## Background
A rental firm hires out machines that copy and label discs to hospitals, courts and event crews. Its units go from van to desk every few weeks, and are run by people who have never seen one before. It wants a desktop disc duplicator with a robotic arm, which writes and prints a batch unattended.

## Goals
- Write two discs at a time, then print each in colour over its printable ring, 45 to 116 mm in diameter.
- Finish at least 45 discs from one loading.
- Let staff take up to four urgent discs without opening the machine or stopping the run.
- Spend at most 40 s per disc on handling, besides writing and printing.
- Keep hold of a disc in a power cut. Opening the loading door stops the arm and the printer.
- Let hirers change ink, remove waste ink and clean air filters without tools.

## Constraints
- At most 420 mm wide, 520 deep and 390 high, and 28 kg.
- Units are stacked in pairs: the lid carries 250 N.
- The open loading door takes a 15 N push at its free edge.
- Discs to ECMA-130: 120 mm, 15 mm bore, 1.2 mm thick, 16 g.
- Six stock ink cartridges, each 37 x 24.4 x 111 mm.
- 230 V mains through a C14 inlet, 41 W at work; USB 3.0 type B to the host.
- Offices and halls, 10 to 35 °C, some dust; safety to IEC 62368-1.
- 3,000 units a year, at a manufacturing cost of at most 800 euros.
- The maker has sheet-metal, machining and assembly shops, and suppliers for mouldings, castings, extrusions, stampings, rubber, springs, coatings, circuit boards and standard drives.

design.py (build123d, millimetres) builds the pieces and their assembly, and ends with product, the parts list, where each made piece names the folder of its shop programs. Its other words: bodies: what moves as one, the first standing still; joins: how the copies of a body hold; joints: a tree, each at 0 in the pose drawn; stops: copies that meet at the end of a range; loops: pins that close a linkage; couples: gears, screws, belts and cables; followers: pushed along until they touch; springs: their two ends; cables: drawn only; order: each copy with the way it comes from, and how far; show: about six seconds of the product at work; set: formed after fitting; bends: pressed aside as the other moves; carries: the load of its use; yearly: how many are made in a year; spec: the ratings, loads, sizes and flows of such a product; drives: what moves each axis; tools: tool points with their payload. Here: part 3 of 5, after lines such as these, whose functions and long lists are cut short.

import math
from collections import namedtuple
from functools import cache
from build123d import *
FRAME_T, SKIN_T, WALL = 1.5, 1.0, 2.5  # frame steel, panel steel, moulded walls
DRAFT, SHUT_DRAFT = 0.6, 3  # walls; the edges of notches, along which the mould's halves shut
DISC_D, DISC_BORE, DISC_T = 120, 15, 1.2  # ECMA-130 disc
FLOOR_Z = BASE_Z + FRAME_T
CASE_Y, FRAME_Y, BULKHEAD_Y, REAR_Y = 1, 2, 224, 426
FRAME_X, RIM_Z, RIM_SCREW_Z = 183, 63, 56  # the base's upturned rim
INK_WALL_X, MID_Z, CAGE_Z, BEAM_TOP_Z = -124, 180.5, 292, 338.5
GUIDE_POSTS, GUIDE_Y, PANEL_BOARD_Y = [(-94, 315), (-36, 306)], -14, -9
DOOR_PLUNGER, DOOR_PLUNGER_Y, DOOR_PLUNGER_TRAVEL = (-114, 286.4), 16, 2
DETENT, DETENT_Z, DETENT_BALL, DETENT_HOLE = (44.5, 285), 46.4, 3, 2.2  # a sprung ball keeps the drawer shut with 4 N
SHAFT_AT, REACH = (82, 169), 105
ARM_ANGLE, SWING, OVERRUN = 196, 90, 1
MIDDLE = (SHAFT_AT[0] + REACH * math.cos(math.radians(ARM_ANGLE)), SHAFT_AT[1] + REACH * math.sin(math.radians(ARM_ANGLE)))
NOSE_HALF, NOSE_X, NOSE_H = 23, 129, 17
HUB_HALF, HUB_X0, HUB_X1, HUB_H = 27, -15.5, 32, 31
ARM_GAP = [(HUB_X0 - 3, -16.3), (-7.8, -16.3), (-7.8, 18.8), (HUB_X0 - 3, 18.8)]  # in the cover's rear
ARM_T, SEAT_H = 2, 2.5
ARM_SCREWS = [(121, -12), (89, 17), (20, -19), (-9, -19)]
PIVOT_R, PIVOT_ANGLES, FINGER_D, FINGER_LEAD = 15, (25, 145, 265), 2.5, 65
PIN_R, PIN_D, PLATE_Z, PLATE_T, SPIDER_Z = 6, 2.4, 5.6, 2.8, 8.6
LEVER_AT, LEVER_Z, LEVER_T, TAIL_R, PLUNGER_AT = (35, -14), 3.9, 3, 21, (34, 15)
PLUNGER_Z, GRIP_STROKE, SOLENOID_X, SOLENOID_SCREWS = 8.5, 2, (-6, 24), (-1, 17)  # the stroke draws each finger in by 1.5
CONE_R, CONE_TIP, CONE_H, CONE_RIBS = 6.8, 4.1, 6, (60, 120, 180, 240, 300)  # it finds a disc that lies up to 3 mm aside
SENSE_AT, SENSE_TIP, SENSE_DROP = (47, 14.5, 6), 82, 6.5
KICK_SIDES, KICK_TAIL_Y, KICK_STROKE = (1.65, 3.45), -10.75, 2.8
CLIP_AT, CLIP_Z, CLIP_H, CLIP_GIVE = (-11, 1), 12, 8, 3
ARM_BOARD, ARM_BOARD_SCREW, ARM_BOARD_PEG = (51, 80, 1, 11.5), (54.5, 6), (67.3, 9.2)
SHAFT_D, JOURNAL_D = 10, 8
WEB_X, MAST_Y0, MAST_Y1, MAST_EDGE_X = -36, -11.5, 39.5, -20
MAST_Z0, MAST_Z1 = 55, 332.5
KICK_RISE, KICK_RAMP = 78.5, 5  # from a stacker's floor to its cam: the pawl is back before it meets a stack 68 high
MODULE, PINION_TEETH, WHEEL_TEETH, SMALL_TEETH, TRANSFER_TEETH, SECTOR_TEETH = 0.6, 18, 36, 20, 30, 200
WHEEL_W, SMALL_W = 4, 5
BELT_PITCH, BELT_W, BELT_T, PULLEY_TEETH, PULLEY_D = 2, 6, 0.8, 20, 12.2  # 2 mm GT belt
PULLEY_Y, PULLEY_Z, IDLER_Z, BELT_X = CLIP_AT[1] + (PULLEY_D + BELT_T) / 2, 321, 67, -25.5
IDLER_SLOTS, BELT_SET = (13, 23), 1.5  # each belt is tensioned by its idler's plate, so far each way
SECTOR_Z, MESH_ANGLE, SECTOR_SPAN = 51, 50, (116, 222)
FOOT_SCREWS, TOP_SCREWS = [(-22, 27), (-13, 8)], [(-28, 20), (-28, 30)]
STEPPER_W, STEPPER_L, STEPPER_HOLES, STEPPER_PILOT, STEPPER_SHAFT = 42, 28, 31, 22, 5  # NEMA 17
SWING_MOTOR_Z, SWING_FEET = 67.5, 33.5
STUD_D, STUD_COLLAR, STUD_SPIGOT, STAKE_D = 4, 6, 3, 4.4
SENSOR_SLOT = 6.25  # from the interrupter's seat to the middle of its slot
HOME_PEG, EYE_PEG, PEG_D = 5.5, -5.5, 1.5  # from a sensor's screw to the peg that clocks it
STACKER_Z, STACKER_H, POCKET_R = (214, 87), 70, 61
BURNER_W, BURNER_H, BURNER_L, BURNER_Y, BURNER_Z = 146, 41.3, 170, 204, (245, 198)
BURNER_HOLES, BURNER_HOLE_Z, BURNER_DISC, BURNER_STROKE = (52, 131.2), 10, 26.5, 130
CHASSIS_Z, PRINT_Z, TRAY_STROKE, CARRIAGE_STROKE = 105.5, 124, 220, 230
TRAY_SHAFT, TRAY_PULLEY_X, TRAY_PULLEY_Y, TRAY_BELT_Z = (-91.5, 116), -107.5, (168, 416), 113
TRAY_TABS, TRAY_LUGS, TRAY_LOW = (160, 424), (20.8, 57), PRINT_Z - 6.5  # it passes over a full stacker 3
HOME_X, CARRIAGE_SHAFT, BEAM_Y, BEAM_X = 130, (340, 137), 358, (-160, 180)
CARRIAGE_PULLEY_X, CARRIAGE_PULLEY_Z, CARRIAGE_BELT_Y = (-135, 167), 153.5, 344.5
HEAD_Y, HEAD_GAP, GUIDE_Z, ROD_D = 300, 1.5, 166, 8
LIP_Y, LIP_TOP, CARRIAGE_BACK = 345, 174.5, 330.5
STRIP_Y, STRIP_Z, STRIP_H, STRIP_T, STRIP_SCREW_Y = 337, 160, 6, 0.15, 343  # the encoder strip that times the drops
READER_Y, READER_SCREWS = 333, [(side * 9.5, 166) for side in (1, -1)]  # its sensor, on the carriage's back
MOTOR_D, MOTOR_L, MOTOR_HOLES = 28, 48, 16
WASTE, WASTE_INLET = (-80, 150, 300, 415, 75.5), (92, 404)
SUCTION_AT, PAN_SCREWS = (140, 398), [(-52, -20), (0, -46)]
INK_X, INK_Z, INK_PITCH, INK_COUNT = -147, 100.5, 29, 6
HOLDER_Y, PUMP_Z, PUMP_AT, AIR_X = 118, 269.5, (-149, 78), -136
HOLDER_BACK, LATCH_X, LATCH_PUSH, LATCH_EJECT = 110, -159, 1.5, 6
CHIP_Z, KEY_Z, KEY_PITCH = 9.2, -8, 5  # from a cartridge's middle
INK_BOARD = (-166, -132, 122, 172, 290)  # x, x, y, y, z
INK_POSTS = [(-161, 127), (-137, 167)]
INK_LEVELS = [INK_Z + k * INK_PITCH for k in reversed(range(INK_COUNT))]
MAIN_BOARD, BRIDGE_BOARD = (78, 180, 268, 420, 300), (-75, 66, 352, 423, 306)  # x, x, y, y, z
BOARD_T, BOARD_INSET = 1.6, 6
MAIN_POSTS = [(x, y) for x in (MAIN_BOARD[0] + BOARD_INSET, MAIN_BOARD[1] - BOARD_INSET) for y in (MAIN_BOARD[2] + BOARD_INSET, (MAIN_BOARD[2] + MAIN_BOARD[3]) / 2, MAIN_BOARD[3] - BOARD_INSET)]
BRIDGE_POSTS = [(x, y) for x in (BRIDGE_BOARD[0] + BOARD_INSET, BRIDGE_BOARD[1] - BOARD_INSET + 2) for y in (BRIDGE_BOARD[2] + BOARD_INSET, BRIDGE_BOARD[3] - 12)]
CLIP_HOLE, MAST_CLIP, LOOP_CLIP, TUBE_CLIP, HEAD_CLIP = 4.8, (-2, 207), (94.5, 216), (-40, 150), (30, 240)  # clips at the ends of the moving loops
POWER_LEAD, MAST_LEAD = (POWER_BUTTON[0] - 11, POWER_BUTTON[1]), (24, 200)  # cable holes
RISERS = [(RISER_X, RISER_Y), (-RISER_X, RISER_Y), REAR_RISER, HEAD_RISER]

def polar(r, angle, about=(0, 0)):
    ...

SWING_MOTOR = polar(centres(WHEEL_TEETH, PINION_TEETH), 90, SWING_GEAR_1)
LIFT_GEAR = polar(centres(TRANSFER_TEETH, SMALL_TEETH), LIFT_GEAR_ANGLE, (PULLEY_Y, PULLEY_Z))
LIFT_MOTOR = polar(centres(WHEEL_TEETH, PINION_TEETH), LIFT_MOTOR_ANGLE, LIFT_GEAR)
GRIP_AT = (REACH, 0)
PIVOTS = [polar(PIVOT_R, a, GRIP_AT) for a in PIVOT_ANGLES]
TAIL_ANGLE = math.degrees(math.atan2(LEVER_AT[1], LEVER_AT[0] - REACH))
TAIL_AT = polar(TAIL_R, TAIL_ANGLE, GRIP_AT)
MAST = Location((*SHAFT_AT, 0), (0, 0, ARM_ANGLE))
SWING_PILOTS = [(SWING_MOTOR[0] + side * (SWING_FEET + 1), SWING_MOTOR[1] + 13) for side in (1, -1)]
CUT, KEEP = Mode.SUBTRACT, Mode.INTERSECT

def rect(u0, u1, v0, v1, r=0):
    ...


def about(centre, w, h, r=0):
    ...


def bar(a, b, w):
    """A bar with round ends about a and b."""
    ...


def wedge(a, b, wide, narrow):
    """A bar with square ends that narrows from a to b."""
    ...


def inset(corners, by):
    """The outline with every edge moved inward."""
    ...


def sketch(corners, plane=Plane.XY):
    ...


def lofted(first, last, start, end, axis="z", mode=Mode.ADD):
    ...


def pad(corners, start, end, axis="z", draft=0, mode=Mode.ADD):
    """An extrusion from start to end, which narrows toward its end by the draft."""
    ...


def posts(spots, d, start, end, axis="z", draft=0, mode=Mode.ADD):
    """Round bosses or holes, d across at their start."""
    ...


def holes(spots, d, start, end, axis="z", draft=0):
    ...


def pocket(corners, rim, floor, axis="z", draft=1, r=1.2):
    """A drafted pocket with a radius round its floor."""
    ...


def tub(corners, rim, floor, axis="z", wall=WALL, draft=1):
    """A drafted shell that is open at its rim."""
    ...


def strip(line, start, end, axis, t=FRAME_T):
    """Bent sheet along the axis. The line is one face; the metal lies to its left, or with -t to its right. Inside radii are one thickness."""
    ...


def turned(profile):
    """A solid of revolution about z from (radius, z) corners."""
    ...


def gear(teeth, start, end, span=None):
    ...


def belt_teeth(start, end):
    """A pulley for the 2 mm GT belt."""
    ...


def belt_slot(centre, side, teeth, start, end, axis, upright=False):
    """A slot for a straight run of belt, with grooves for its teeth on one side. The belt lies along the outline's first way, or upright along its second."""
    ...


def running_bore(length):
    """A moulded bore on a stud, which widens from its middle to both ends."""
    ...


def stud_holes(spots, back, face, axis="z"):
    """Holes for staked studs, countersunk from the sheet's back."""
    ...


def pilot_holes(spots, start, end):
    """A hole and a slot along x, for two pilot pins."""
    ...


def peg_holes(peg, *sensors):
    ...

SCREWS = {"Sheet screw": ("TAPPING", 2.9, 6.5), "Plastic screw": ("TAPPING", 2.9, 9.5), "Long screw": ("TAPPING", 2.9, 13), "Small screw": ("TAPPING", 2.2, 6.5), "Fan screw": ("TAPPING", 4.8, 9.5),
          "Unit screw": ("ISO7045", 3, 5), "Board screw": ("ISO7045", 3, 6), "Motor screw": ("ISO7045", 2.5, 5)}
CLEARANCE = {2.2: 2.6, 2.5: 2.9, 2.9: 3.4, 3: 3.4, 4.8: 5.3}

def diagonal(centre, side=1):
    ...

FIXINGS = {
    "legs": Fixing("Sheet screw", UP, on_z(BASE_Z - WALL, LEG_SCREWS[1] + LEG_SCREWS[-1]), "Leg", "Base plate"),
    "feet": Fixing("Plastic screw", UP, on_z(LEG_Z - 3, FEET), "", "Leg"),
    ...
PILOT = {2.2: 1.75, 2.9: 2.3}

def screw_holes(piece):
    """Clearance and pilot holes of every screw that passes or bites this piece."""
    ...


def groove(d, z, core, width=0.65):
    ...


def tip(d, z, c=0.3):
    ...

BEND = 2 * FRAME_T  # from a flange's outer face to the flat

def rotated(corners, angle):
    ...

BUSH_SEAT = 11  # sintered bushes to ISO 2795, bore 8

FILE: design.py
def make_mast():
    """A channel on a foot. The arm's fork runs on one flange, whose edge carries the separator's cams."""
    back, z0, z1 = WEB_X - FRAME_T, MAST_Z0 + BEND, MAST_Z1 - BEND
    (upper, lower), out = [z + KICK_RISE for z in STACKER_Z], MAST_EDGE_X + KICK_STROKE
    cams = [(MAST_EDGE_X, lower), (out, lower + KICK_RAMP), (out, lower + KICK_RAMP + 2), (MAST_EDGE_X, lower + 2 * KICK_RAMP + 2), (MAST_EDGE_X, upper), (out, upper + KICK_RAMP)]
    foot = [(WEB_X + 3, MAST_Y0 + 3.5), (-14, MAST_Y0 + 3.5, 2), (-6, -11, 5), (11, -11, 9), (11, 10, 4), (1.5, 12, 1), (1.5, 22.5, 0.7), (-1.5, 22.5, 0.7), (-1.5, 14, 1), (-4, 14, 1), (-17, MAST_Y1 - 5.5, 3), (WEB_X + 3, MAST_Y1 - 5.5)]
    with BuildPart() as mast:
        strip([(MAST_EDGE_X, MAST_Y1), (back, MAST_Y1), (back, MAST_Y0), (-26, MAST_Y0)], z0, z1, "z")
        pad([(-26, z0), (MAST_EDGE_X, z0), *cams, (out, z1), (-26, z1)], MAST_Y0, MAST_Y0 + FRAME_T, "y")
        strip([(back, z0 + 3), (back, MAST_Z0), (WEB_X + 3, MAST_Z0)], MAST_Y0 + 3.5, MAST_Y1 - 5.5, "y")
        pad(foot, MAST_Z0, MAST_Z0 + FRAME_T)  # its tongue is the swing's home flag
        strip([(-23, MAST_Z1), (back, MAST_Z1), (back, z1 - 3)], 15, MAST_Y1 - 4.5, "y")
        holes([(0, 0)], JOURNAL_D + 0.1, MAST_Z0, MAST_Z0 + FRAME_T)
        holes([LIFT_MOTOR], STEPPER_PILOT + 0.2, back, WEB_X, "x")
        stud_holes([LIFT_GEAR, (PULLEY_Y, PULLEY_Z)], back, WEB_X, "x")
        holes([MAST_CLIP], CLIP_HOLE, back, WEB_X, "x")
        holes([MAST_LEAD], 10, back, WEB_X, "x")  # the arm's cable
        peg_holes(HOME_PEG, MAST.inverse() * HOME_SENSORS[1])
        screw_holes("Mast")
    return mast.part


def make_idler_plate():
    """Carries an idler's stud, and slides along its belt to tension it. z = 0 is the stud's face."""
    with BuildPart() as plate:
        pad(rect(-5, IDLER_SLOTS[1] + 6.5, -7, 7, 2), -FRAME_T, 0)
        stud_holes([(0, 0)], -FRAME_T, 0)
        for x in IDLER_SLOTS:
            pad(bar((x - BELT_SET, 0), (x + BELT_SET, 0), CLEARANCE[2.9]), -FRAME_T, 0, mode=CUT)
    return plate.part


def make_mast_top_plate():
    with BuildPart() as plate:
        pad([(-34, 14, 2), (-10, -12, 6), (13, -12, 10), (13, 10, 8), (-12, 35, 6), (-34, 35, 2)], MAST_Z1, MAST_Z1 + FRAME_T)
        holes([(0, 0)], JOURNAL_D + 0.1, MAST_Z1, MAST_Z1 + FRAME_T)
        screw_holes("Mast top plate")
    return plate.part


def make_sector_gear():
    r = MODULE * SECTOR_TEETH / 2
    with BuildPart() as sector:
        gear(SECTOR_TEETH, SECTOR_Z, MAST_Z0, SECTOR_SPAN)
        posts([(0, 0)], 20, SECTOR_Z, MAST_Z0)
        for a0, a1 in ((140, 164), (168, 192), (196, 217)):
            pad([(*polar(radius, a), 2) for radius, a in ((22, a0 + 2), (r - 5, a0), (r - 5, a1), (22, a1 - 2))], SECTOR_Z, SECTOR_Z + 2, mode=CUT)
        posts([(0, 0)], 13, SECTOR_Z, FLOOR_Z + 1)
        holes([(0, 0)], JOURNAL_D + 0.1, FLOOR_Z, MAST_Z0)
        holes(FOOT_SCREWS, 6.2, SECTOR_Z, MAST_Z0 - WALL)
        screw_holes("Sector gear")
    return sector.part


def make_compound_gear():
    with BuildPart() as wheel:
        gear(WHEEL_TEETH, 0, WHEEL_W)
        gear(SMALL_TEETH, WHEEL_W, WHEEL_W + SMALL_W)
        with BuildPart(mode=CUT):
            posts([(0, 0)], 17, 0, 2)
            holes([(0, 0)], 8, 0, 2)
        running_bore(WHEEL_W + SMALL_W)
    return wheel.part


PINION_W, PINION_BORE = 5, STEPPER_SHAFT - 0.02


def make_pinion():
    with BuildPart() as pinion:
        gear(PINION_TEETH, 0, PINION_W)
        holes([(0, 0)], PINION_BORE, 0, PINION_W)
    return pinion.part


LIFT_PULLEY_L = 10.9


def make_lift_pulley():
    """The transfer gear and the upper pulley in one. A washer is its outer flange."""
    with BuildPart() as pulley:
        gear(TRANSFER_TEETH, 0, WHEEL_W)
        with BuildPart():
            belt_teeth(WHEEL_W, LIFT_PULLEY_L)
        running_bore(LIFT_PULLEY_L)
    return pulley.part


def make_motor_pulley():
    """Its flange keeps the belt on one side, the floor of the belt's grip on the other."""
    with BuildPart() as pulley:
        belt_teeth(1.2, 7.9)
        posts([(0, 0)], 15.6, 0, 1.2)
        with BuildPart(mode=CUT):  # pressed on the motor's knurled D shaft
            posts([(0, 0)], 3.96, 0, 7.9)
            pad(rect(1.5, 3, -3, 3), 0, 7.9, mode=CUT)
    return pulley.part


IDLER = [(2.05, 0), (7.5, 0), (7.5, 1.1), (PULLEY_D / 2, 1.1), (PULLEY_D / 2, 7.9), (7.5, 7.9), (7.5, 9), (2.05, 9)]


def make_idler():
    with BuildPart() as idler:
        turned(IDLER)
    return idler.part


STUDS = {"Short stud": (1, 9), "Tall stud": (5.5, 9), "Pulley stud": (6, 12), "Idler stud": (7.5, 9)}  # collar and journal lengths


def stud_profile(name, staked=True):
    """z = 0 is the sheet's face. The spigot is staked flush into a countersink behind it."""
    collar, journal = STUDS[name]
    r, rim, seat = STUD_SPIGOT / 2, STAKE_D / 2, collar + journal + 0.2
    proud = (rim - r) * ((rim * rim + rim * r + r * r) / (3 * r * r) - 1)
    tail = [(0, -FRAME_T), (rim, -FRAME_T), (r, rim - r - FRAME_T)] if staked else [(0, -FRAME_T - proud), (r, -FRAME_T - proud)]
    return [*tail, (r, 0), (STUD_COLLAR / 2, 0), (STUD_COLLAR / 2, collar), (STUD_D / 2, collar), *groove(STUD_D, seat, 3.2), *tip(STUD_D, seat + 1.6)]


def make_stud(name, staked=True):
    with BuildPart() as stud:
        turned(stud_profile(name, staked))
    return stud.part


def make_swing_bracket():
    x, y, z = *SWING_MOTOR, FLOOR_Z + FRAME_T
    half = SWING_FEET - 7
    with BuildPart() as bracket:
        strip([(x + half + 13, z), (x + half, z), (x + half, SWING_MOTOR_Z), (x - half, SWING_MOTOR_Z), (x - half, z), (x - half - 13, z)], y - 11, y + 21, "y")
        pad(rect(x - half + BEND + 2, x + half - BEND - 2, y - 21, y, 2), SWING_MOTOR_Z - FRAME_T, SWING_MOTOR_Z)
        holes([SWING_MOTOR], STEPPER_PILOT + 0.2, SWING_MOTOR_Z - FRAME_T, SWING_MOTOR_Z)
        pilot_holes(SWING_PILOTS, FLOOR_Z, z)
        screw_holes("Swing bracket")
    return bracket.part


# ---------------------------------------------------------------- Arm
NOSE = [(HUB_X1 - 12, -NOSE_HALF), (NOSE_X, -NOSE_HALF, 13), (NOSE_X, NOSE_HALF, 13), (HUB_X1 - 12, NOSE_HALF)]
HUB = [(HUB_X0, -HUB_HALF, 4), (HUB_X1, -HUB_HALF, 11), (HUB_X1, HUB_HALF, 11), (HUB_X0, HUB_HALF, 4)]
KICK_LOW, KICK_HIGH, KICK_WIDE_Y = ARM_T + 1.6, ARM_T + 3, -3  # the separator's top where it passes under lever and board, and elsewhere
KICK_LUG, KICK_RIB, KICK_SPRING_Z = 13.5, 25.5, 3.55
KICK_EARS = [(86, KICK_SIDES[1] + 1.2), (116.5, KICK_SIDES[0] - 1.3)]  # the cover holds it down here, on both sides of its pawl
COVER_T, POST_D, POST_PLAY, HUB_D, TAIL_W = 1.6, 3, 0.12, 5.2, 6.6
POST_Z, POST_TOP, PIVOT_TOP = ARM_T + 0.6, 14, NOSE_H - COVER_T - 0.2
BOARD_Z, SLEEVE_H, SLEEVE_BORE, ARM_BUSH_L, NOSE_D, FLAG_AT = 5.4, 29, 12.95, 8, 2.8, (75, 7.5)
NOSE_GAP, GUIDE_PLAY = NOSE_D / 2 + 0.07, 0.15  # half the plunger's groove; play on each side of a guide
FORK_X, FORK_W, FORK_PLAY = -31.5, 5.5, 0.1


def centring_cone():
    """Ribs round a hub, which lead into the disc's bore ahead of the fingers and the pawl, and tie the hub to the seat."""
    tip = -SEAT_H - CONE_H
    with BuildPart() as cone:
        posts([(0, 0)], 4.2, ARM_T, tip, draft=0.5)
        for angle in CONE_RIBS:
            pad(rotated(rect(0, 11, -0.8, 0.8), angle), ARM_T, tip, draft=0.5)
        revolve(sketch([(0, ARM_T), (10, ARM_T), (10, -SEAT_H), (CONE_R, -SEAT_H), (CONE_TIP, tip), (0, tip)], Plane.XZ), Axis.Z, mode=KEEP)
        holes([(0, 0)], 1.8, tip, -1, draft=0.5)
    return cone.part

def make_arm_base(reamed=True):
    x, y, z = SENSE_AT
    flange, (y0, y1), tail = MAST_Y0 + FRAME_T / 2, KICK_SIDES, KICK_TAIL_Y
    with BuildPart() as base:
        pad(NOSE, 0, ARM_T)
        pad(HUB, 0, ARM_T)
        posts([GRIP_AT], 24, 0, -SEAT_H)  # the disc's seat
        holes([GRIP_AT], 18, ARM_T, -SEAT_H, draft=-DRAFT)
        add(Pos(*GRIP_AT) * centring_cone())
        posts([(0, 0)], 16.6, ARM_T, SLEEVE_H, draft=DRAFT)
        for side in (1, -1):  # the fork on the mast's flange, with a shoe on each prong
            face = flange + side * (FRAME_T / 2 + FORK_PLAY)
            pad(rect(FORK_X, -13, face, face + side * FORK_W), 0, ARM_T)
            pad(rect(FORK_X, FORK_X + 9, face, face + side * WALL), ARM_T, 8, draft=0.5)
        pad(rect(-26.5, -13, MAST_Y1 - FRAME_T - SENSOR_SLOT - 0.7, MAST_Y1 - FRAME_T - SENSOR_SLOT + 0.7), 0, ARM_T)  # the lift's home flag
        pad(rect(HUB_X0, -10, 22, MAST_Y1 - FRAME_T - SENSOR_SLOT + 0.7), 0, ARM_T)
        posts([*PIVOTS, LEVER_AT], HUB_D - 0.6, ARM_T, POST_Z)
        posts([*PIVOTS, LEVER_AT], POST_D, POST_Z, PIVOT_TOP - 0.4, draft=0.5)
        posts([GRIP_AT], POST_D, ARM_T, POST_TOP, draft=0.5)
        stop = polar(TAIL_W / 2 + 0.85 + POST_D / 2, TAIL_ANGLE + 90, polar(14, TAIL_ANGLE, GRIP_AT))
        posts([stop], POST_D + 0.15, ARM_T, SPIDER_Z + PLATE_T, draft=0.5)  # without a disc the fingers spread 0.55 more, until the spider meets this post
        posts([CLIP_AT], 6, ARM_T, 4.5, draft=DRAFT)
        pad(about((CLIP_AT[0] - 3.5, CLIP_AT[1]), 1.8, 4), ARM_T, CLIP_Z - CLIP_GIVE, draft=DRAFT)  # ends the belt clip's give
        posts([ARM_BOARD_SCREW, ARM_BOARD_PEG], 4.6, ARM_T, BOARD_Z, draft=DRAFT)
        posts([ARM_BOARD_PEG], 2, BOARD_Z, BOARD_Z + 2)
        pad(rect(KICK_LUG + KICK_STROKE + 0.4, KICK_RIB + 2, tail - 3, tail + 3), ARM_T, KICK_HIGH)  # cradles the separator's spring
        pad(rect(KICK_LUG, KICK_RIB, tail - 1.65, tail + 1.65), ARM_T, KICK_HIGH, mode=CUT)
        for cx, edge, side, top in ((-11, tail - 2, -1, KICK_HIGH), (7, tail - 2, -1, KICK_HIGH), (0, tail + 2, 1, KICK_HIGH), (44, KICK_WIDE_Y, -1, KICK_LOW), (44, y1, 1, KICK_LOW),
                                    (73, KICK_WIDE_Y, -1, KICK_LOW), (73, y1, 1, KICK_LOW), (93, y0, -1, KICK_HIGH), (93, y1, 1, KICK_HIGH), (117, KICK_EARS[1][1] - 0.9, -1, KICK_HIGH)):  # the separator's guides
            pad(about((cx, edge + side * (GUIDE_PLAY + 0.7)), 5, 1.4), ARM_T, top)
        for side in (1, -1):  # cradles of the sensing lever
            pad(about((x, y + side * 3.9), 6, 2.4), ARM_T, z + 1.5, draft=DRAFT)
        pad([(x - 1.1, z - 1.1, 1.05), (x + 1.1, z - 1.1, 1.05), (x + 1.15, z + 2), (x - 1.15, z + 2)], y - 6, y + 6, "y", mode=CUT)
        pad(rect(SENSE_TIP - 3.5, SENSE_TIP + 3, y - 2.5, y + 2.5, 0.8), 0, ARM_T, mode=CUT)
        if reamed:
            holes([(0, 0)], SLEEVE_BORE, 0, SLEEVE_H)
        else:
            holes([(0, 0)], SLEEVE_BORE - 0.3, 0, SLEEVE_H, draft=DRAFT)
        holes([CLIP_AT], 2.475, 0, 4.5)
        screw_holes("Arm base")
    return base.part


def arm_shell(depth):
    """The cover's outer body, or the room that deep inside it."""
    with BuildPart() as shell:
        for outline, height, r in ((NOSE, NOSE_H, 5), (HUB, HUB_H, 5.5)):
            with BuildPart() as lobe:
                pad(inset([(*c[:2], max(c[2], 7)) if len(c) > 2 else c for c in outline], depth), ARM_T, height - depth, draft=1.5)
                fillet([e for e in lobe.faces().sort_by(Axis.Z)[-1].edges() if outline is HUB or e.center().X > HUB_X1 - 11], r - depth)
    return shell.part


def make_arm_cover():
    x, y, z = SENSE_AT
    held = KICK_HIGH + 0.1
    with BuildPart() as cover:
        add(arm_shell(0))
        add(arm_shell(COVER_T), mode=CUT)
        for spot in ARM_SCREWS:
            posts([spot], 4.8, ARM_T, (NOSE_H if spot[0] > HUB_X1 else HUB_H) - 1, draft=-DRAFT)
            holes([spot], PILOT[2.2] + 0.1, ARM_T, NOSE_H - 3 if spot[0] > HUB_X1 else 18, draft=DRAFT)
        for side in (1, -1):
            pad(about((x, y + side * 3.9), 4, 1.6), z + 1.5, NOSE_H - 1, draft=-DRAFT)
        for ear in KICK_EARS:
            pad(about(ear, 2, 1.6), held, NOSE_H - 1, draft=-DRAFT)
        pad(about((-4, KICK_TAIL_Y - 0.6), 8, 1.4), held, HUB_H - 1, draft=-DRAFT)  # holds the separator's tail down on the cams
        pad(rect(KICK_RIB - 7, KICK_RIB - 1, KICK_TAIL_Y - 0.7, KICK_TAIL_Y + 0.7), held + 0.2, HUB_H - 1, draft=-DRAFT)  # and its spring in the cradle
        holes([(0, 0)], SHAFT_D + 2, HUB_H - COVER_T, HUB_H)
        pad(ARM_GAP, ARM_T, HUB_H, draft=SHUT_DRAFT, mode=CUT)  # belt clip, separator and cable
    return cover.part


def pivot_hub(spot, level):
    """A hub from the post's shoulder to the cover, so that its lever cannot cock; the mould parts at level."""
    posts([spot], HUB_D, level, POST_Z)
    posts([spot], HUB_D, level, PIVOT_TOP, draft=0.5)
    holes([spot], POST_D + POST_PLAY, POST_Z, PIVOT_TOP, draft=0.5)


def make_finger_plate():
    """About the disc's centre. Its pin lies on the line from there to its pivot, so it rolls in the spider's slot rather than slides."""
    pivot, pin, finger, top = (PIVOT_R, 0), (PIN_R, 0), polar((DISC_BORE - FINGER_D) / 2, FINGER_LEAD), PLATE_Z + PLATE_T
    with BuildPart() as plate:
        pad(inset([(*spot, 0.1) for spot in (pivot, finger, pin)], -1.8), PLATE_Z, top)
        posts([pin], PIN_D, top, SPIDER_Z + PLATE_T)
        pivot_hub(pivot, PLATE_Z)
        holes([finger], FINGER_SPIGOT - 0.06, PLATE_Z, top)
    return plate.part


def make_grip_spider():
    """Hangs on the cone's post and turns all three finger plates alike; the grip lever works in its tail."""
    top, half = SPIDER_Z + PLATE_T, (PIN_D + POST_PLAY) / 2
    with BuildPart() as spider:
        posts([(0, 0)], 2 * PIN_R + 4, SPIDER_Z, top)
        pad(rotated(rect(0, TAIL_R + 2.5, -TAIL_W / 2, TAIL_W / 2, 1), TAIL_ANGLE), SPIDER_Z, top)
        posts([(0, 0)], HUB_D, top, PIVOT_TOP, draft=0.5)
        for r, angle in [*[(PIN_R, a) for a in PIVOT_ANGLES], (TAIL_R, TAIL_ANGLE)]:
            pad(bar(polar(r - 0.6, angle), polar(r + 4, angle), 2 * half), SPIDER_Z, top, mode=CUT)
        holes([(0, 0)], POST_D + POST_PLAY - 2 * (SPIDER_Z - ARM_T) * math.tan(math.radians(0.5)), SPIDER_Z, POST_TOP, draft=0.5)
    return spider.part


# It enters less than one disc's thickness, and widens toward its tip to bite. Its spigot is knurled.
FINGER_IN, FINGER_SPIGOT = 1, 1.8
FINGER = [(0, -SEAT_H - FINGER_IN), (FINGER_D / 2 - 0.3, -SEAT_H - FINGER_IN), (FINGER_D / 2, 0.3 - SEAT_H - FINGER_IN), (FINGER_D / 2 - 0.1, -SEAT_H),
          (FINGER_D / 2 - 0.1, PLATE_Z), (FINGER_SPIGOT / 2, PLATE_Z), *tip(FINGER_SPIGOT, PLATE_Z + PLATE_T, 0.2)]


def make_finger():
    with BuildPart() as finger:
        turned(FINGER)
    return finger.part


def make_grip_lever():
    """The L-shaped lever from the solenoid's plunger to the spider."""
    z0, z1, neck = LEVER_Z, LEVER_Z + LEVER_T, (PLUNGER_AT[0] + 0.2, PLUNGER_AT[1] - 5.5)
    with BuildPart() as lever:
        posts([LEVER_AT], 10, z0, z1)
        pad(wedge(LEVER_AT, TAIL_AT, 9.6, 3.8), z0, z1)
        posts([TAIL_AT], 4, z0, z1)
        posts([TAIL_AT], PIN_D, z1, SPIDER_Z + PLATE_T)
        pad(wedge(LEVER_AT, neck, 9.6, 4.6), z0, z1)
        pad(bar(neck, PLUNGER_AT, 2.2), z0, z1)
        posts([PLUNGER_AT], NOSE_D, z0, z1)
        pivot_hub(LEVER_AT, z0)
    return lever.part


def make_sensing_lever():
    """A disc lifts its toe, and its flag out of the interrupter. Without one it falls on the base, and the flag cuts the beam."""
    x, y, z = SENSE_AT
    flag, top, heel = FLAG_AT[0] - 0.5, PIVOT_TOP - 0.1, ARM_T + (SENSE_TIP - 3.5 - x) * math.tan(math.radians(SENSE_DROP))
    with BuildPart() as lever:
        pad([(x - 2.2, z - 2.2, 2), (x + 4, z - 2.2), (SENSE_TIP - 5, heel), (SENSE_TIP - 1.5, heel), (SENSE_TIP - 1.5, -SEAT_H, 1.4), (SENSE_TIP + 1.5, -SEAT_H, 1.4), (SENSE_TIP + 1.5, z + 2.2, 2),
             (flag + 2, z + 2.2), (flag + 2, top), (flag - 2, top), (flag - 2, z + 2.2), (x - 2.2, z + 2.2, 2)], y - 1.4, y + 1.4, "y")
        posts([(x, z)], 4, y - 2.5, y + 2.5, "y")
        posts([(x, z)], 2, y - 5, y + 5, "y")
        pad(about((flag, top - 1.6), 1.5, 3), y, FLAG_AT[1] - 2, "y", 0.5)
    return lever.part


def make_separator():
    """A slide from the mast's cams to a pawl in the bore, one disc lower than the fingers. The pawl's underside follows the cone."""
    x, tail, (y0, y1), pawl = MAST_EDGE_X, KICK_TAIL_Y, KICK_SIDES, -SEAT_H - DISC_T - 0.4
    leg, ((ear_x, ear_y), (nose_x, nose_y)) = REACH + 2.3, KICK_EARS
    tooth = rect(leg + 0.1, leg + 3.5, -0.94, 0.94)
    with BuildPart() as slide:
        pad([(x, ARM_T + 1), (x + 0.6, ARM_T), (KICK_LUG, ARM_T), (KICK_LUG, KICK_HIGH), (x + 0.6, KICK_HIGH), (x, KICK_HIGH - 1)], tail - 2, tail + 2, "y")
        pad(rect(KICK_LUG - 4, KICK_LUG, tail, y1), ARM_T, KICK_HIGH)
        pad([(KICK_LUG, KICK_WIDE_Y), (76, KICK_WIDE_Y), (81, y0), (81, y1), (KICK_LUG, y1)], ARM_T, KICK_LOW)
        pad(rect(81, nose_x + 1.5, y0, y1), ARM_T, KICK_HIGH)
        pad(rect(ear_x - 1.2 - KICK_STROKE, ear_x + 1.2, y0, ear_y + 0.9), ARM_T, KICK_HIGH)
        pad(rect(nose_x - 1.5 - KICK_STROKE, nose_x + 1.5, nose_y - 0.9, y1), ARM_T, KICK_HIGH)
        pad(rect(leg, leg + 2.1, -1, y1), ARM_T, KICK_HIGH)
        lofted(rect(leg, leg + 2.1, -1, 1), rect(leg + 0.1, leg + 2.2, -0.94, 0.94), ARM_T, pawl)
        pad(tooth, pawl, pawl - 0.6)
        lofted(tooth, rect(leg + 0.15, leg + 2, -0.9, 0.9), pawl - 0.6, 0.5 - SEAT_H - CONE_H)
    return slide.part


def clip_slot():
    return belt_slot((CLIP_AT[1], CLIP_H / 2), 1, round(CLIP_H / BELT_PITCH), BELT_X, BELT_X + BELT_W, "x", upright=True)


def make_belt_clip():
    """Grips four of the belt's teeth. The arm hangs on it by the pin's head."""
    x, y = CLIP_AT
    with BuildPart() as clip:
        posts([CLIP_AT], 5.2, 0, CLIP_H)
        pad(rect(BELT_X, x - 1.5, y - 2, y + 2.6), 0, CLIP_H)
        add(clip_slot(), mode=CUT)
        holes([CLIP_AT], 2.7, 0, CLIP_H)
    return clip.part


CLIP_PIN = [(0, -1.6), (1, -1.6), (1.25, -1.3), *groove(2.5, -0.65, 1.9), (1.25, CLIP_Z + CLIP_H), (2.3, CLIP_Z + CLIP_H), *tip(4.6, CLIP_Z + CLIP_H + 1.5)]


def make_clip_pin():
    with BuildPart() as pin:
        turned(CLIP_PIN)
    return pin.part


# wire, outside diameter, active coils, free length, fitted length, ends
SPRINGS = {"Clip spring": (0.45, 4.4, 6, 10.5, CLIP_Z - 4.5, "closed"), "Separator spring": (0.3, 3, 12, 14.6, KICK_RIB - KICK_LUG - KICK_STROKE, "closed"),
           "Grip spring": (0.4, 6, 5, 16, PLUNGER_AT[0] - NOSE_GAP - 1 - SOLENOID_X[1], "closed"), "Cap spring": (0.4, 6.5, 12, 28, 12, "closed")}


def make_spring(name):
    wire, outer, _, _, length, _ = SPRINGS[name]
    with BuildPart() as spring:
        posts([(0, 0)], outer, 0, length)
        holes([(0, 0)], outer - 2 * wire, 0, length)
    return spring.part


def make_arm_board():
    with BuildPart() as board:
        pad(rect(*ARM_BOARD, 1), 0, BOARD_T)
        holes([ARM_BOARD_SCREW], 2.6, 0, BOARD_T)
        holes([ARM_BOARD_PEG], 2.2, 0, BOARD_T)
    return board.part


# ---------------------------------------------------------------- Printer
def belt_ends(motor, idler, start, end, axis):
    """The seat of a motor's boss, and the slot in which its idler's stud slides to tension the belt."""
    angle = math.degrees(math.atan2(idler[1] - motor[1], idler[0] - motor[0]))
    holes([motor], 10.2, start, end, axis)
    pad(bar(polar(-BELT_SET, angle, idler), polar(BELT_SET, angle, idler), STUD_COLLAR + 0.2), start, end, axis, mode=CUT)


def make_printer_chassis():
    z0, x, y0 = CHASSIS_Z - FRAME_T, FRAME_X - FRAME_T, BULKHEAD_Y + 6
    sx, sz = TRAY_SHAFT
    front, rear = TRAY_TABS[0] - FRAME_T, TRAY_TABS[1] + FRAME_T
    outline = [(BEND - x, y0), (-120, y0, 3), (-120, front - 1, 3), (sx - 9.5, front - 1), (sx - 9.5, front + 4), (sx - 7.5, front + 4), (sx - 7.5, front + BEND), (sx + 6.5, front + BEND), (sx + 6.5, y0),
               (x - BEND, y0), (x - BEND, rear - BEND), (BEND - x, rear - BEND)]
    with BuildPart() as chassis:
        pad(outline, z0, CHASSIS_Z)
        strip([(x, FLOOR_Z + 2), (x, CHASSIS_Z), (-x, CHASSIS_Z), (-x, FLOOR_Z + 2)], 245, 412, "y")
        strip([(y0 + 3, CHASSIS_Z), (y0 - BEND, CHASSIS_Z), (y0 - BEND, FLOOR_Z + 2)], sx + 10, 50, "x")
        strip([(front, sz + 7), (front, z0), (front + 6, z0)], sx - 7.5, sx + 6.5, "x")
        strip([(rear - 6, z0), (rear, z0), (rear, sz + 7)], sx - 7.5, sx + 6.5, "x")
        holes([TRAY_SHAFT], ROD_D + 0.1, front, rear, "y")
        belt_ends(*[(TRAY_PULLEY_X, y) for y in TRAY_PULLEY_Y], z0, CHASSIS_Z, "z")
        holes([*RISERS[:2], (HOME_X - CAP_RUN / 2, HEAD_Y)], 16, z0, CHASSIS_Z)  # cables and waste tubes
        pad(bar((WASTE_INLET[0], 378), (WASTE_INLET[0], 388), 12), z0, CHASSIS_Z, mode=CUT)
        holes([WASTE_INLET], 10, z0, CHASSIS_Z)
        screw_holes("Printer chassis")
    return chassis.part


def make_tray_rail():
    with BuildPart() as rail:
        strip([(24, CHASSIS_Z), (42.5, CHASSIS_Z), (42.5, TRAY_LOW)], 196, 422, "y")
        screw_holes("Tray rail")
    return rail.part


def make_carriage_beam():
    (x0, x1), y0, y1, foot = BEAM_X, BEAM_Y, BEAM_Y + FRAME_T, CHASSIS_Z + BEND
    top = GUIDE_Z + FRAME_T
    with BuildPart() as beam:
        pad([(x0 + BEND, foot), (-122, foot), (-122, 128, 3), (48, 128, 3), (48, foot), (x1 - BEND, foot), (x1 - BEND, top - BEND), (x0 + BEND, top - BEND)], y0, y1, "y")
        strip([(x1, 330), (x1, y1), (x0, y1), (x0, 330)], 129, top - 3.5, "z")
        for x in (x0, x1 - FRAME_T):  # the encoder strip is drawn tight over these edges
            pad(rect(325, STRIP_Y, STRIP_Z - STRIP_H / 2 - 0.5, top, 0.8), x, x + FRAME_T, "x", mode=CUT)
        strip([(y1, top - 6), (y1, top), (LIP_Y, top), (LIP_Y, LIP_TOP)], -116, x1 - 8, "x")
        for a, b in ((x0, -124), (50, x1 - BEND)):
            strip([(y0, CHASSIS_Z + 6), (y0, CHASSIS_Z), (y0 + 14, CHASSIS_Z)], max(a, x0 + BEND), b, "x")
        holes([CARRIAGE_SHAFT], ROD_D + 0.1, x0, x1, "x")
        belt_ends(*[(x, CARRIAGE_PULLEY_Z) for x in CARRIAGE_PULLEY_X], y0, y1, "y")
        screw_holes("Carriage beam")
    return beam.part


def rod_profile(length, grooves):
    d = ROD_D - 0.04
    return [(0, 0), (d / 2 - 0.4, 0), (d / 2, 0.4), *[p for z in grooves for p in groove(d, z, 6, 0.75)], *tip(d, length, 0.4)]


RODS = {"Carriage shaft": (BEAM_X[1] - BEAM_X[0] + 5, (1.75, HOME_X - CARRIAGE_STROKE - 34.3 - BEAM_X[0] + 2.5, BEAM_X[1] - BEAM_X[0] + 2.5)), "Tray shaft": (TRAY_TABS[1] - TRAY_TABS[0] + 3.6, (1.8, TRAY_TABS[1] - TRAY_TABS[0] + 1.05))}


def make_rod(name):
    with BuildPart() as rod:
        turned(rod_profile(*RODS[name]))
    return rod.part


LUG_W, LUG_X, LUG_BORE = 6, 30.5, BUSH_SEAT - 0.05
TRAY_BORE = (TRAY_SHAFT[0] - MIDDLE[0], TRAY_SHAFT[1])


def make_print_tray():
    """About the disc's centre. Its shaft runs on the left, where the arm leaves room for the stroke, not on the right."""
    sx, sz = TRAY_BORE
    run, low = TRAY_PULLEY_X - MIDDLE[0] + (PULLEY_D + BELT_T) / 2, TRAY_LOW
    outline = [(-62, -40, 4), (-38, -64, 4), (38, -64, 4), (62, -40, 4), (62, 63.5, 2), (-62, 63.5, 2)]
    with BuildPart() as tray:
        pad(outline, low, PRINT_Z, draft=1)
        pad(inset(outline, WALL), low, PRINT_Z - 3.4, draft=1, mode=CUT)
        posts([(0, 0)], 22, PRINT_Z - 3, PRINT_Z - 6.2, draft=1)
        holes([(0, 0)], DISC_D + 1.6, PRINT_Z, PRINT_Z - DISC_T)
        holes([(0, 0)], 17, PRINT_Z, PRINT_Z - 4.2)
        holes([(0, 0)], 11, PRINT_Z - 4.2, low)  # for the arm's cone
        for angle in [ARM_ANGLE + 30 + 120 * k for k in range(3)]:
            claw = rotated(rect(5.9, 7.3, -1.2, 1.2), angle)
            pad(claw, PRINT_Z - 4.2, PRINT_Z - 0.9)
            lofted(claw, rotated(rect(5.95, 6.55, -1, 1), angle), PRINT_Z - 0.9, PRINT_Z + 0.3)
        for y in TRAY_LUGS:
            for end, reach in ((sz - 7.3, sx + 7.3), (sz + 7.3, -61)):
                pad(rect(sx - 7.3, reach, y, y + LUG_W), low, end, draft=DRAFT)
            holes([TRAY_BORE], LUG_BORE, y, y + LUG_W, "y")
        pad(rect(run - 2.6, run + 2.6, 38.5, 46.5), sz + 7.3, TRAY_BELT_Z, draft=DRAFT)
        pad(rect(run, -60, 39, 46), sz + 4.8, sz + 7.3)
        add(belt_slot((run, 42.5), -1, 6, TRAY_BELT_Z, TRAY_BELT_Z + BELT_W, "z", upright=True), mode=CUT)
    return tray.part


def carriage_fin(mode=Mode.ADD):
    pad(rect(-2.1, 2.1, GUIDE_Z + 3.6, LIP_TOP + 3.6), HEAD_Y - 28, LIP_Y + 3.5, "y", 0.5, mode)


def fork_slot():
    """The head's weight holds its rear face on the beam's upright lip, 35 mm above the shaft."""
    with BuildPart() as slot:
        pad(rect(LIP_Y - FRAME_T - 0.3, LIP_Y, GUIDE_Z, LIP_TOP + 0.5), -3, 3, "x")
        carriage_fin(KEEP)
    return slot.part


def carriage_hood():
    """Its lower edges rise toward the back."""
    low = PRINT_Z + HEAD_GAP + 1
    with BuildPart() as hood:
        lofted(rect(-34.5, 34.5, low, 172, 2), rect(-33.9, 33.9, low + 2.8, 171.4, 2), HEAD_Y - 28, CARRIAGE_BACK, "y")
    return hood.part


def make_carriage():
    """A hood round the head, with two bearing lugs, the belt's grip and a fork on the beam's lip."""
    (sy, sz), back = CARRIAGE_SHAFT, CARRIAGE_BACK
    run = CARRIAGE_PULLEY_Z - (PULLEY_D + BELT_T) / 2
    with BuildPart() as carriage:
        add(carriage_hood())
        pocket(rect(-32, 32, PRINT_Z - 2, 169.5, 1.8), HEAD_Y - 28, back - WALL, "y", DRAFT, 1)
        for side in (1, -1):
            pad(about((side * LUG_X, sz), LUG_W, 15), back, sy + 7.3, "y", 0.5)
        holes([CARRIAGE_SHAFT], LUG_BORE, -35, 35, "x")
        pad(about((0, run + 0.3), 16, 5.4), back, CARRIAGE_BELT_Y + BELT_W, "y", 0.5)
        add(belt_slot((0, run), 1, 9, CARRIAGE_BELT_Y, CARRIAGE_BELT_Y + BELT_W, "y"), mode=CUT)
        posts(READER_SCREWS, 5, back, READER_Y, "y", 1)
        carriage_fin()
        add(fork_slot(), mode=CUT)
        screw_holes("Carriage")
    return carriage.part


# The carriage's last 12 mm push the cap's sled up four cam slots, until the lip is squeezed on the head.
CAP_H, CAP_SQUEEZE, CAP_RUN, CAP_RISE = 5, 0.6, 12, 1.5
CAP_Z = PRINT_Z + HEAD_GAP + CAP_SQUEEZE - CAP_H
CAP = Location((HOME_X, HEAD_Y, CAP_Z))
SLED_HALF, SLED_END, SLED_LUG, CAM_Y = 18, 38, 6, 18.3
CAP_PINS, CAP_PIN_D, CAP_PIN_L, CAP_PIN_SEAT, CAM_PLAY = [(x, -4.7) for x in (-12, 32)], 3, 10, 2.94, 0.2  # x, z
CAP_SPRING, CAP_SPRING_X = (9.8, -8.5), (2, 14)  # y, z; its two seats
WIPER_X, WIPER_W, WIPER_SEAT, WIPER_BITE = -38, 40, -5, 0.6  # the head passes over it on each way to and from its cap


def cam_wall(pin, side, mode=Mode.ADD):
    pad(rect(pin[0] - CAP_RUN - 4.5, pin[0] + 4.5, side * CAM_Y, side * (CAM_Y + WALL)), CHASSIS_Z - CAP_Z + 2, -0.5, draft=0.5, mode=mode)


def cam_slot(pin, side):
    """A closed slot, along whose floor one of the sled's pins runs."""
    x, z = pin[0], pin[1] + CAM_PLAY / 2
    with BuildPart() as slot:
        pad(bar((x - CAP_RUN + CAM_PLAY / 4, z - CAP_RISE), (x, z), CAP_PIN_D + CAM_PLAY), side * CAM_Y, side * (CAM_Y + WALL), "y")
        cam_wall(pin, side, KEEP)
    return slot.part


def make_drip_pan():
    """The pan under the carriage's home, whose cam slots hold the sled captive. Its origin is the raised cap's seat."""
    pan, low = rect(WIPER_X - 8, SLED_END + 4, -39, 39, 5), CHASSIS_Z - CAP_Z
    floor, (y, z), seat = low + 2, CAP_SPRING, CAP_SPRING_X[1]
    with BuildPart() as drip:
        pad(pan, low, low + 7, draft=1)
        pad(inset(pan, 2), floor, low + 7, draft=-1, mode=CUT)
        for spot in PAN_SCREWS:
            pad(about(spot, 14, 16, 3), low, floor)
        for pin in CAP_PINS:
            for side in (1, -1):
                cam_wall(pin, side)
                add(cam_slot(pin, side), mode=CUT)
        pad(rect(SLED_END - 0.1, SLED_END + 3, -6, 6), floor, -0.5, draft=0.5)
        pad(about((WIPER_X, 0), 2, WIPER_W - 4), floor, WIPER_SEAT, draft=0.5)
        pad(rect(seat - 11, seat + 2, y - 5, y + 5), floor, -5, draft=DRAFT)  # cradles the spring
        pad(rect(seat - 12, seat, y - 3.45, y + 3.45), z - 3.35, -5, draft=-DRAFT, mode=CUT)
        pad(bar((-CAP_RUN, 0), (0, 0), 9), floor, floor + 5, draft=1)  # a collar round the tube's slot
        pad(bar((-CAP_RUN, 0), (0, 0), 5.2), low, floor + 5, draft=DRAFT, mode=CUT)
        holes(PAN_SCREWS, CLEARANCE[2.9], low, floor)
    return drip.part


def make_cap_sled():
    y, z = CAP_SPRING
    with BuildPart() as sled:
        pad(rect(-19, SLED_END, -SLED_HALF, SLED_HALF, 2), 0, -WALL)
        pad(rect(34.2, SLED_END, -5, 5), 0, 12, draft=0.5)  # the carriage pushes here
        for x, level in CAP_PINS:
            lug = [(x - 3.5, -WALL), (x - 3.4, level - 3.4, 3), (x + 3.4, level - 3.4, 3), (x + 3.5, -WALL)]
            for side in (1, -1):
                pad(lug, side * (SLED_HALF - SLED_LUG), side * SLED_HALF, "y")
                holes([(x, level)], CAP_PIN_SEAT, side * (SLED_HALF - SLED_LUG), side * SLED_HALF, "y")
        pad(rect(CAP_SPRING_X[0] - 2, CAP_SPRING_X[0], y - 3, y + 3), -WALL, z - 3, draft=0.5)
        holes([(0, 0)], 5.9, 0, -WALL)
    return sled.part


def make_head_cap():
    """A thin flared lip, which bends under a few newtons."""
    with BuildPart() as cap:
        pad(about((0, 0), 30, 30, 3), 0, 2)
        pad(about((0, 0), 30, 30, 3), 2, CAP_H, draft=-40)
        pad(about((0, 0), 27.6, 27.6, 1.8), 2, CAP_H, draft=-40, mode=CUT)
        posts([(0, 0)], 6, 0, -4)
        holes([(0, 0)], 2.8, -4, 2)
    return cap.part


def make_wiper():
    """A rubber blade whose saddle is pushed over a rib of the pan."""
    low, tip = WIPER_SEAT - 4, CAP_H - CAP_SQUEEZE + WIPER_BITE
    with BuildPart() as wiper:
        pad(about((WIPER_X, 0), 5, WIPER_W + 1, 1), low, WIPER_SEAT + 1.6, draft=1)
        pad(about((WIPER_X, 0), 1.6, WIPER_W), WIPER_SEAT + 1.6, tip, draft=0.5)
        pad(about((WIPER_X, 0), 1.8, WIPER_W - 4.2), low, WIPER_SEAT, draft=0.5, mode=CUT)
    return wiper.part


WASTE_BOX = rect(*WASTE[:4], 6)
WASTE_POSTS = [s[:2] for s in FIXINGS["waste lid"].spots]


def make_waste_box():
    with BuildPart() as box:
        pad(WASTE_BOX, WASTE[4], FLOOR_Z, draft=-DRAFT)
        pad(inset(WASTE_BOX, 1.6), WASTE[4], FLOOR_Z + 2, draft=DRAFT, mode=CUT)
        pad(rect(15, 55, WASTE[3] - 1, REAR_Y + SKIN_T - 0.2), FLOOR_Z, FLOOR_Z + 2)  # a pull, on which the cover bears
        pad(rect(15, 55, REAR_Y - 1.2, REAR_Y + SKIN_T - 0.2), FLOOR_Z + 2, FLOOR_Z + 14, draft=1)
        posts(WASTE_POSTS, 7.6, FLOOR_Z + 1, WASTE[4], draft=DRAFT)
        holes(WASTE_POSTS, 4, FLOOR_Z, WASTE[4] - 11, draft=DRAFT)
        screw_holes("Waste box")
    return box.part


def make_waste_lid():
    x0, x1, y0, y1, z = WASTE
    vents = [(x, y) for x in range(x0 + 14, x1 - 8, 13) for y in (y0 + 14, y0 + 27, y0 + 40, y0 + 75, y0 + 88)]
    with BuildPart() as lid:
        tub(inset(WASTE_BOX, -2.3), z - 3, z + 2, wall=2)
        holes(vents, 5, z, z + 2)
        holes([WASTE_INLET], 12, z, z + 2)  # the tube drips in
        screw_holes("Waste lid")
    return lid.part


FELT, FELT_T, FELT_LAYERS, FELT_HOLE = inset(WASTE_BOX, 2.1), 8, 3, 10


def make_waste_felt():
    with BuildPart() as felt:
        pad(FELT, 0, FELT_T)
        holes(WASTE_POSTS, FELT_HOLE, 0, FELT_T)
    return felt.part


# ---------------------------------------------------------------- Ink column
CARTRIDGE = (37, 24.4, -6, 105)  # width, height, front and rear y
NEEDLES, NEEDLE_D, NEEDLE_BORE, BARB_L = [(x, z) for x in (INK_X, AIR_X) for z in INK_LEVELS], 4, 1.4, 7
LATCH_NOSE, LATCH_SLIDER, CONTACT_NOSE = (8, 6), (5, 3.6), (10, 2.6)
KEYS = [(k - (INK_COUNT - 1) / 2) * KEY_PITCH for k in range(INK_COUNT)]  # each colour's peg has a place of its own


def ink_barbs():
    """For 2.5 x 4 tube; they strip from the mould."""
    with BuildPart() as barbs:
        posts(NEEDLES, 3.4, HOLDER_BACK + BARB_L - 2.5, HOLDER_BACK + BARB_L, "y", 5.5)
        holes(NEEDLES, NEEDLE_BORE, HOLDER_BACK, HOLDER_BACK + BARB_L, "y")
    return barbs.part


def make_ink_holder(barbs=True):
    """Six bays, each with a key peg, seats for its latch and contact, and hollow needles for ink and air that run on as the tubes' barbs."""
    back, bosses = HOLDER_BACK, [s[::2] for s in FIXINGS["ink holder"].spots]
    with BuildPart() as holder:
        pad(rect(INK_X - 22.5, INK_X + 22.5, INK_Z - 16.2, INK_LEVELS[0] + 16.2, 2), FRAME_Y, back, "y", 0.5)
        for z, key in zip(INK_LEVELS, KEYS):
            pad(about((INK_X, z), 40.2, INK_PITCH - 1.8, 1.5), FRAME_Y, back - WALL, "y", 0.5, CUT)
            pad(inset(about((LATCH_X, z), *LATCH_NOSE), -0.1), back - WALL, back, "y", mode=CUT)
            pad(inset(about((INK_X, z + CHIP_Z + CONTACT_NOSE[1] / 2), *CONTACT_NOSE), -0.1), back - WALL, back, "y", mode=CUT)
            posts([(INK_X + key, z + KEY_Z)], 3, back - WALL, back - WALL - 10, "y", DRAFT)
        posts(NEEDLES, NEEDLE_D, back - WALL, back - WALL - 7, "y", DRAFT)
        posts(NEEDLES, 3, back, back + BARB_L, "y", DRAFT)
        holes(NEEDLES, NEEDLE_BORE, back - 10, back + BARB_L, "y")
        if barbs:
            add(ink_barbs())
        posts(bosses, 6.4, back, HOLDER_Y, "y", DRAFT)
        screw_holes("Ink holder")
    return holder.part


def make_holder_bracket():
    x0, x1, y0, y1 = -174, INK_WALL_X, HOLDER_Y, HOLDER_Y + FRAME_T
    with BuildPart() as bracket:
        strip([(y1, 82), (y1, PUMP_Z), (44, PUMP_Z)], x0, x1 - BEND, "x")
        strip([(x1 - 6, y0), (x1, y0), (x1, y0 + 15)], 100, 255, "z")
        for z in INK_LEVELS:  # windows for tubes and plugs, and for the latches' tails
            pad(rect(INK_X - 5, AIR_X + 5, z - 5, z + CHIP_Z + 1.5, 2), y0, y1, "y", mode=CUT)
            pad(inset(about((LATCH_X, z), *LATCH_NOSE, 0.1), -0.3), y0, y1, "y", mode=CUT)
        screw_holes("Holder bracket")
    return bracket.part


def make_pump_case():
    """A box round the air pump, whose low tail carries the ink board."""
    x, top = PUMP_AT[0], PUMP_Z + 32
    with BuildPart() as case:
        tub(rect(x - 21, x + 21, 41, 178, 4), top, PUMP_Z, wall=2)
        pad([(108, top + 1), (120, top - 18, 3), (180, top - 18), (180, top + 1)], x - 22, x + 22, "x", mode=CUT)
        posts(INK_POSTS, 6.6, PUMP_Z + 1, INK_BOARD[4], draft=DRAFT)
        holes(INK_POSTS, 3.4, PUMP_Z, INK_BOARD[4] - 11, draft=DRAFT)
        holes([(AIR_X, 134)], 8, PUMP_Z, PUMP_Z + 2)
        screw_holes("Pump case")
    return case.part


# ---------------------------------------------------------------- Bare boards
PANEL_BOARD = (-116, -20, 297, 334)


def make_main_board():
    with BuildPart() as board:
        pad(rect(*MAIN_BOARD[:4]), 0, BOARD_T)
        holes(MAIN_POSTS, 3.2, 0, BOARD_T)
    return board.part


def make_bridge_board():
    with BuildPart() as board:
        pad(rect(*BRIDGE_BOARD[:4]), 0, BOARD_T)
        holes(BRIDGE_POSTS, 3.2, 0, BOARD_T)
    return board.part


def make_ink_board():
    with BuildPart() as board:
        pad(rect(*INK_BOARD[:4]), 0, BOARD_T)
        holes(INK_POSTS, 3.2, 0, BOARD_T)
    return board.part


def make_panel_board():
    with BuildPart() as board:
        pad(rect(*PANEL_BOARD), 0, BOARD_T)
        holes(GUIDE_POSTS, 3.2, 0, BOARD_T)
    return board.part


# ---------------------------------------------------------------- Bought parts, outsides only
def make_screw(name):
    kind, d, length = SCREWS[name]
    head, high = {2.2: (4.2, 1.83), 2.5: (5, 2.1), 2.9: (5.5, 2.4), 3: (5.6, 2.4), 4.8: (9.1, 3.98)}[d]
    point = [(0.1 * d, -length), (d / 2, 0.8 * d - length)] if kind == "TAPPING" else [(0.38 * d, -length), (d / 2, 0.12 * d - length)]
    with BuildPart() as screw:
        turned([(0, -length), *point, (d / 2, 0), (head / 2, 0), (head / 2, high * 0.55), (head * 0.32, high), (0, high)])
        for w, h in ((d, 0.22 * d), (0.22 * d, d)):
            pad(about((0, 0), w, h), high, high / 2, mode=CUT)
    return screw.part


def make_thumb_screw():
    with BuildPart() as screw:
        turned([(0, -6), (1.5, -6), (1.5, 0), (4.5, 0), *tip(9, 6, 0.8)])
    return screw.part


def make_ring(core):
    """DIN 6799 ring."""
    outer, t = {1.9: (4.5, 0.5), 2.3: (6, 0.6), 3.2: (7, 0.6), 6: (12, 0.7)}[core]
    with BuildPart() as ring:
        posts([(0, 0)], outer, 0, t)
        holes([(0, 0)], core, 0, t)
        pad(rect(0, outer, -0.42 * core, 0.42 * core), 0, t, mode=CUT)
    return ring.part


def make_sleeve(bore, outer, length, flange=0):
    """A bush, washer, standoff or magnet; a flange lies on z = 0 with the body below."""
    with BuildPart() as sleeve:
        posts([(0, 0)], outer, 0, -length if flange else length)
        if flange:
            posts([(0, 0)], flange[0], 0, flange[1])
        if bore:
            holes([(0, 0)], bore, -length, length + 2)
    return sleeve.part


def make_stepper():
    with BuildPart() as motor:
        half = STEPPER_W / 2
        pad([(sx * a, sy * b) for sx, sy, order in ((1, 1, 1), (-1, 1, -1), (-1, -1, 1), (1, -1, -1)) for a, b in [(half, half - 4), (half - 4, half)][::order]], 0, -STEPPER_L)
        posts([(0, 0)], STEPPER_PILOT, 0, 2)
        holes([(0, 0)], STEPPER_SHAFT + 0.05, 2, -STEPPER_L + 2)
        holes([(0, 0)], 26, -4, -STEPPER_L + 4)
        holes(diagonal((0, 0)) + diagonal((0, 0), -1), 3, 0, -5)
    return motor.part


def make_stepper_rotor():
    with BuildPart() as rotor:
        posts([(0, 0)], STEPPER_SHAFT, -STEPPER_L + 2.1, 8)
        posts([(0, 0)], 25.6, -4.1, -STEPPER_L + 4.1)
    return rotor.part


def make_dc_motor():
    with BuildPart() as motor:
        posts([(0, 0)], MOTOR_D, 0, -MOTOR_L)
        posts([(0, 0)], 10, 0, 2.5)
        holes([(0, 0)], 4.05, 2.5, 2 - MOTOR_L)
        holes([(0, 0)], 18, -6, -32)
        holes([(s * MOTOR_HOLES / 2, 0) for s in (1, -1)], 2.5, 0, -4.5)
    return motor.part


def make_dc_rotor():
    with BuildPart() as rotor:
        posts([(0, 0)], 4, 2.1 - MOTOR_L, 16.2)
        posts([(0, 0)], 17.6, -6.1, -31.9)
        pad(rect(1.5, 3, -3, 3), 3.5, 17, mode=CUT)
    return rotor.part

def make_belt(span):
    """A closed belt round two pulleys on x, drawn without its teeth."""
    with BuildPart() as belt:
        pad(bar((0, 0), (span, 0), PULLEY_D + 2 * BELT_T), 0, BELT_W)
        pad(bar((0, 0), (span, 0), PULLEY_D), 0, BELT_W, mode=CUT)
    return belt.part


def make_solenoid():
    y = PLUNGER_AT[1]
    with BuildPart() as coil:
        pad(rect(*SOLENOID_X, y - 6.5, y + 6.5, 0.5), ARM_T, ARM_T + 13)
        holes([(y, PLUNGER_Z)], 4.1, SOLENOID_X[1], 8 - GRIP_STROKE, "x")
        holes([s[:2] for s in FIXINGS["solenoid"].spots], 2.5, ARM_T, ARM_T + 3.8)
    return coil.part


def make_plunger():
    (x, y), gap = PLUNGER_AT, NOSE_GAP
    with BuildPart() as plunger:
        posts([(y, PLUNGER_Z)], 4, 8, x - gap, "x")
        posts([(y, PLUNGER_Z)], 3, x - gap, x + gap, "x")
        for side in (1, -1):
            posts([(y, PLUNGER_Z)], 9, x + side * gap, x + side * (gap + 1), "x")
    return plunger.part


def sensor_foot(peg):
    holes([(0, 0)], PILOT[2.2], 0, 5.6)
    posts([(peg, 0)], PEG_D, 0, -1.4)


def make_home_sensor():
    with BuildPart() as sensor:
        pad(rect(-5.4, 10, -3, 3), 0, 11.5)
        pad(rect(1.5, 10, -3, 3), SENSOR_SLOT - 1.5, SENSOR_SLOT + 1.5, mode=CUT)
        sensor_foot(HOME_PEG)
    return sensor.part


def make_reflex_sensor():
    """It looks along +x."""
    with BuildPart() as sensor:
        pad(about((0, 0), 16, 6), 0, 6)
        holes([(-1.4, 3), (1.4, 3)], 2, 8, 7.5, "x")
        sensor_foot(EYE_PEG)
    return sensor.part


def make_ball_plunger():
    with BuildPart() as plunger:
        turned([(0, -4), (2, -4), (2, 0), (2.3, 0), (2.3, 1), (DETENT_BALL / 2 + 0.03, 1), (DETENT_BALL / 2 + 0.03, -3), (0, -3)])
    return plunger.part


def make_detent_ball():
    with BuildPart() as ball:
        Sphere(DETENT_BALL / 2)
    return ball.part


def make_disc_sensor():
    with BuildPart() as sensor:
        pad(about((0, 0), 6.4, 4.2), 0, 5.4)
        pad(about((0, 0), 3, 4.2), 1.5, 5.4, mode=CUT)
    return sensor.part


SWITCH_H, SWITCH_TRAVEL = 5, 0.4


def make_push_switch(high):
    with BuildPart() as switch:
        pad(about((0, 0), 8, 8), 0, high)
        holes([(0, 0)], 3.55, high, high - 2.4)
        if high > SWITCH_H:
            holes([(0, 0)], PILOT[2.2], 0, 5.6)
    return switch.part


def make_switch_stem():
    with BuildPart() as stem:
        posts([(0, 0)], 3.5, SWITCH_TRAVEL - 2.4, 3.5)
    return stem.part


def make_door_switch():
    with BuildPart() as switch:
        pad(rect(21, 41, 284.5, 297), INK_WALL_X + FRAME_T, -112, "x")
        holes([DOOR_PLUNGER], 2.45, 21, 28.5, "y")
        holes([s[1:] for s in FIXINGS["door switch"].spots], PILOT[2.2], INK_WALL_X, -116, "x")
    return switch.part


def make_door_plunger():
    """Pressed in by the shut door."""
    with BuildPart() as plunger:
        posts([DOOR_PLUNGER], 2.4, DOOR_PLUNGER_Y, 27.5, "y")
    return plunger.part


TRAY_HALF, TRAY_Z = 62, (BURNER_DISC - 8, BURNER_DISC + 3)


def make_burner():
    """About the middle of its front edge, on its underside."""
    with BuildPart() as case:
        pad(rect(-BURNER_W / 2, BURNER_W / 2, 0, BURNER_L), 0, BURNER_H)
        pad(rect(-TRAY_HALF - 0.1, TRAY_HALF + 0.1, 0, BURNER_L - 4), TRAY_Z[0], TRAY_Z[1] + 0.2, mode=CUT)
        pad(rect(-TRAY_HALF - 0.3, TRAY_HALF + 0.3, 0, 2.5), TRAY_Z[0] - 2.3, TRAY_Z[1] + 4.3, mode=CUT)
        pad(about((52, 8), 13, 4, 1.5), 0, -0.8, "y")
        for side in (1, -1):
            holes([(y, BURNER_HOLE_Z) for y in BURNER_HOLES], 3, side * BURNER_W / 2, side * (BURNER_W / 2 - 5), "x")
        pad(rect(-10, 36, BURNER_L - 3, BURNER_L), 4, 10, mode=CUT)  # SATA data and power
    return case.part
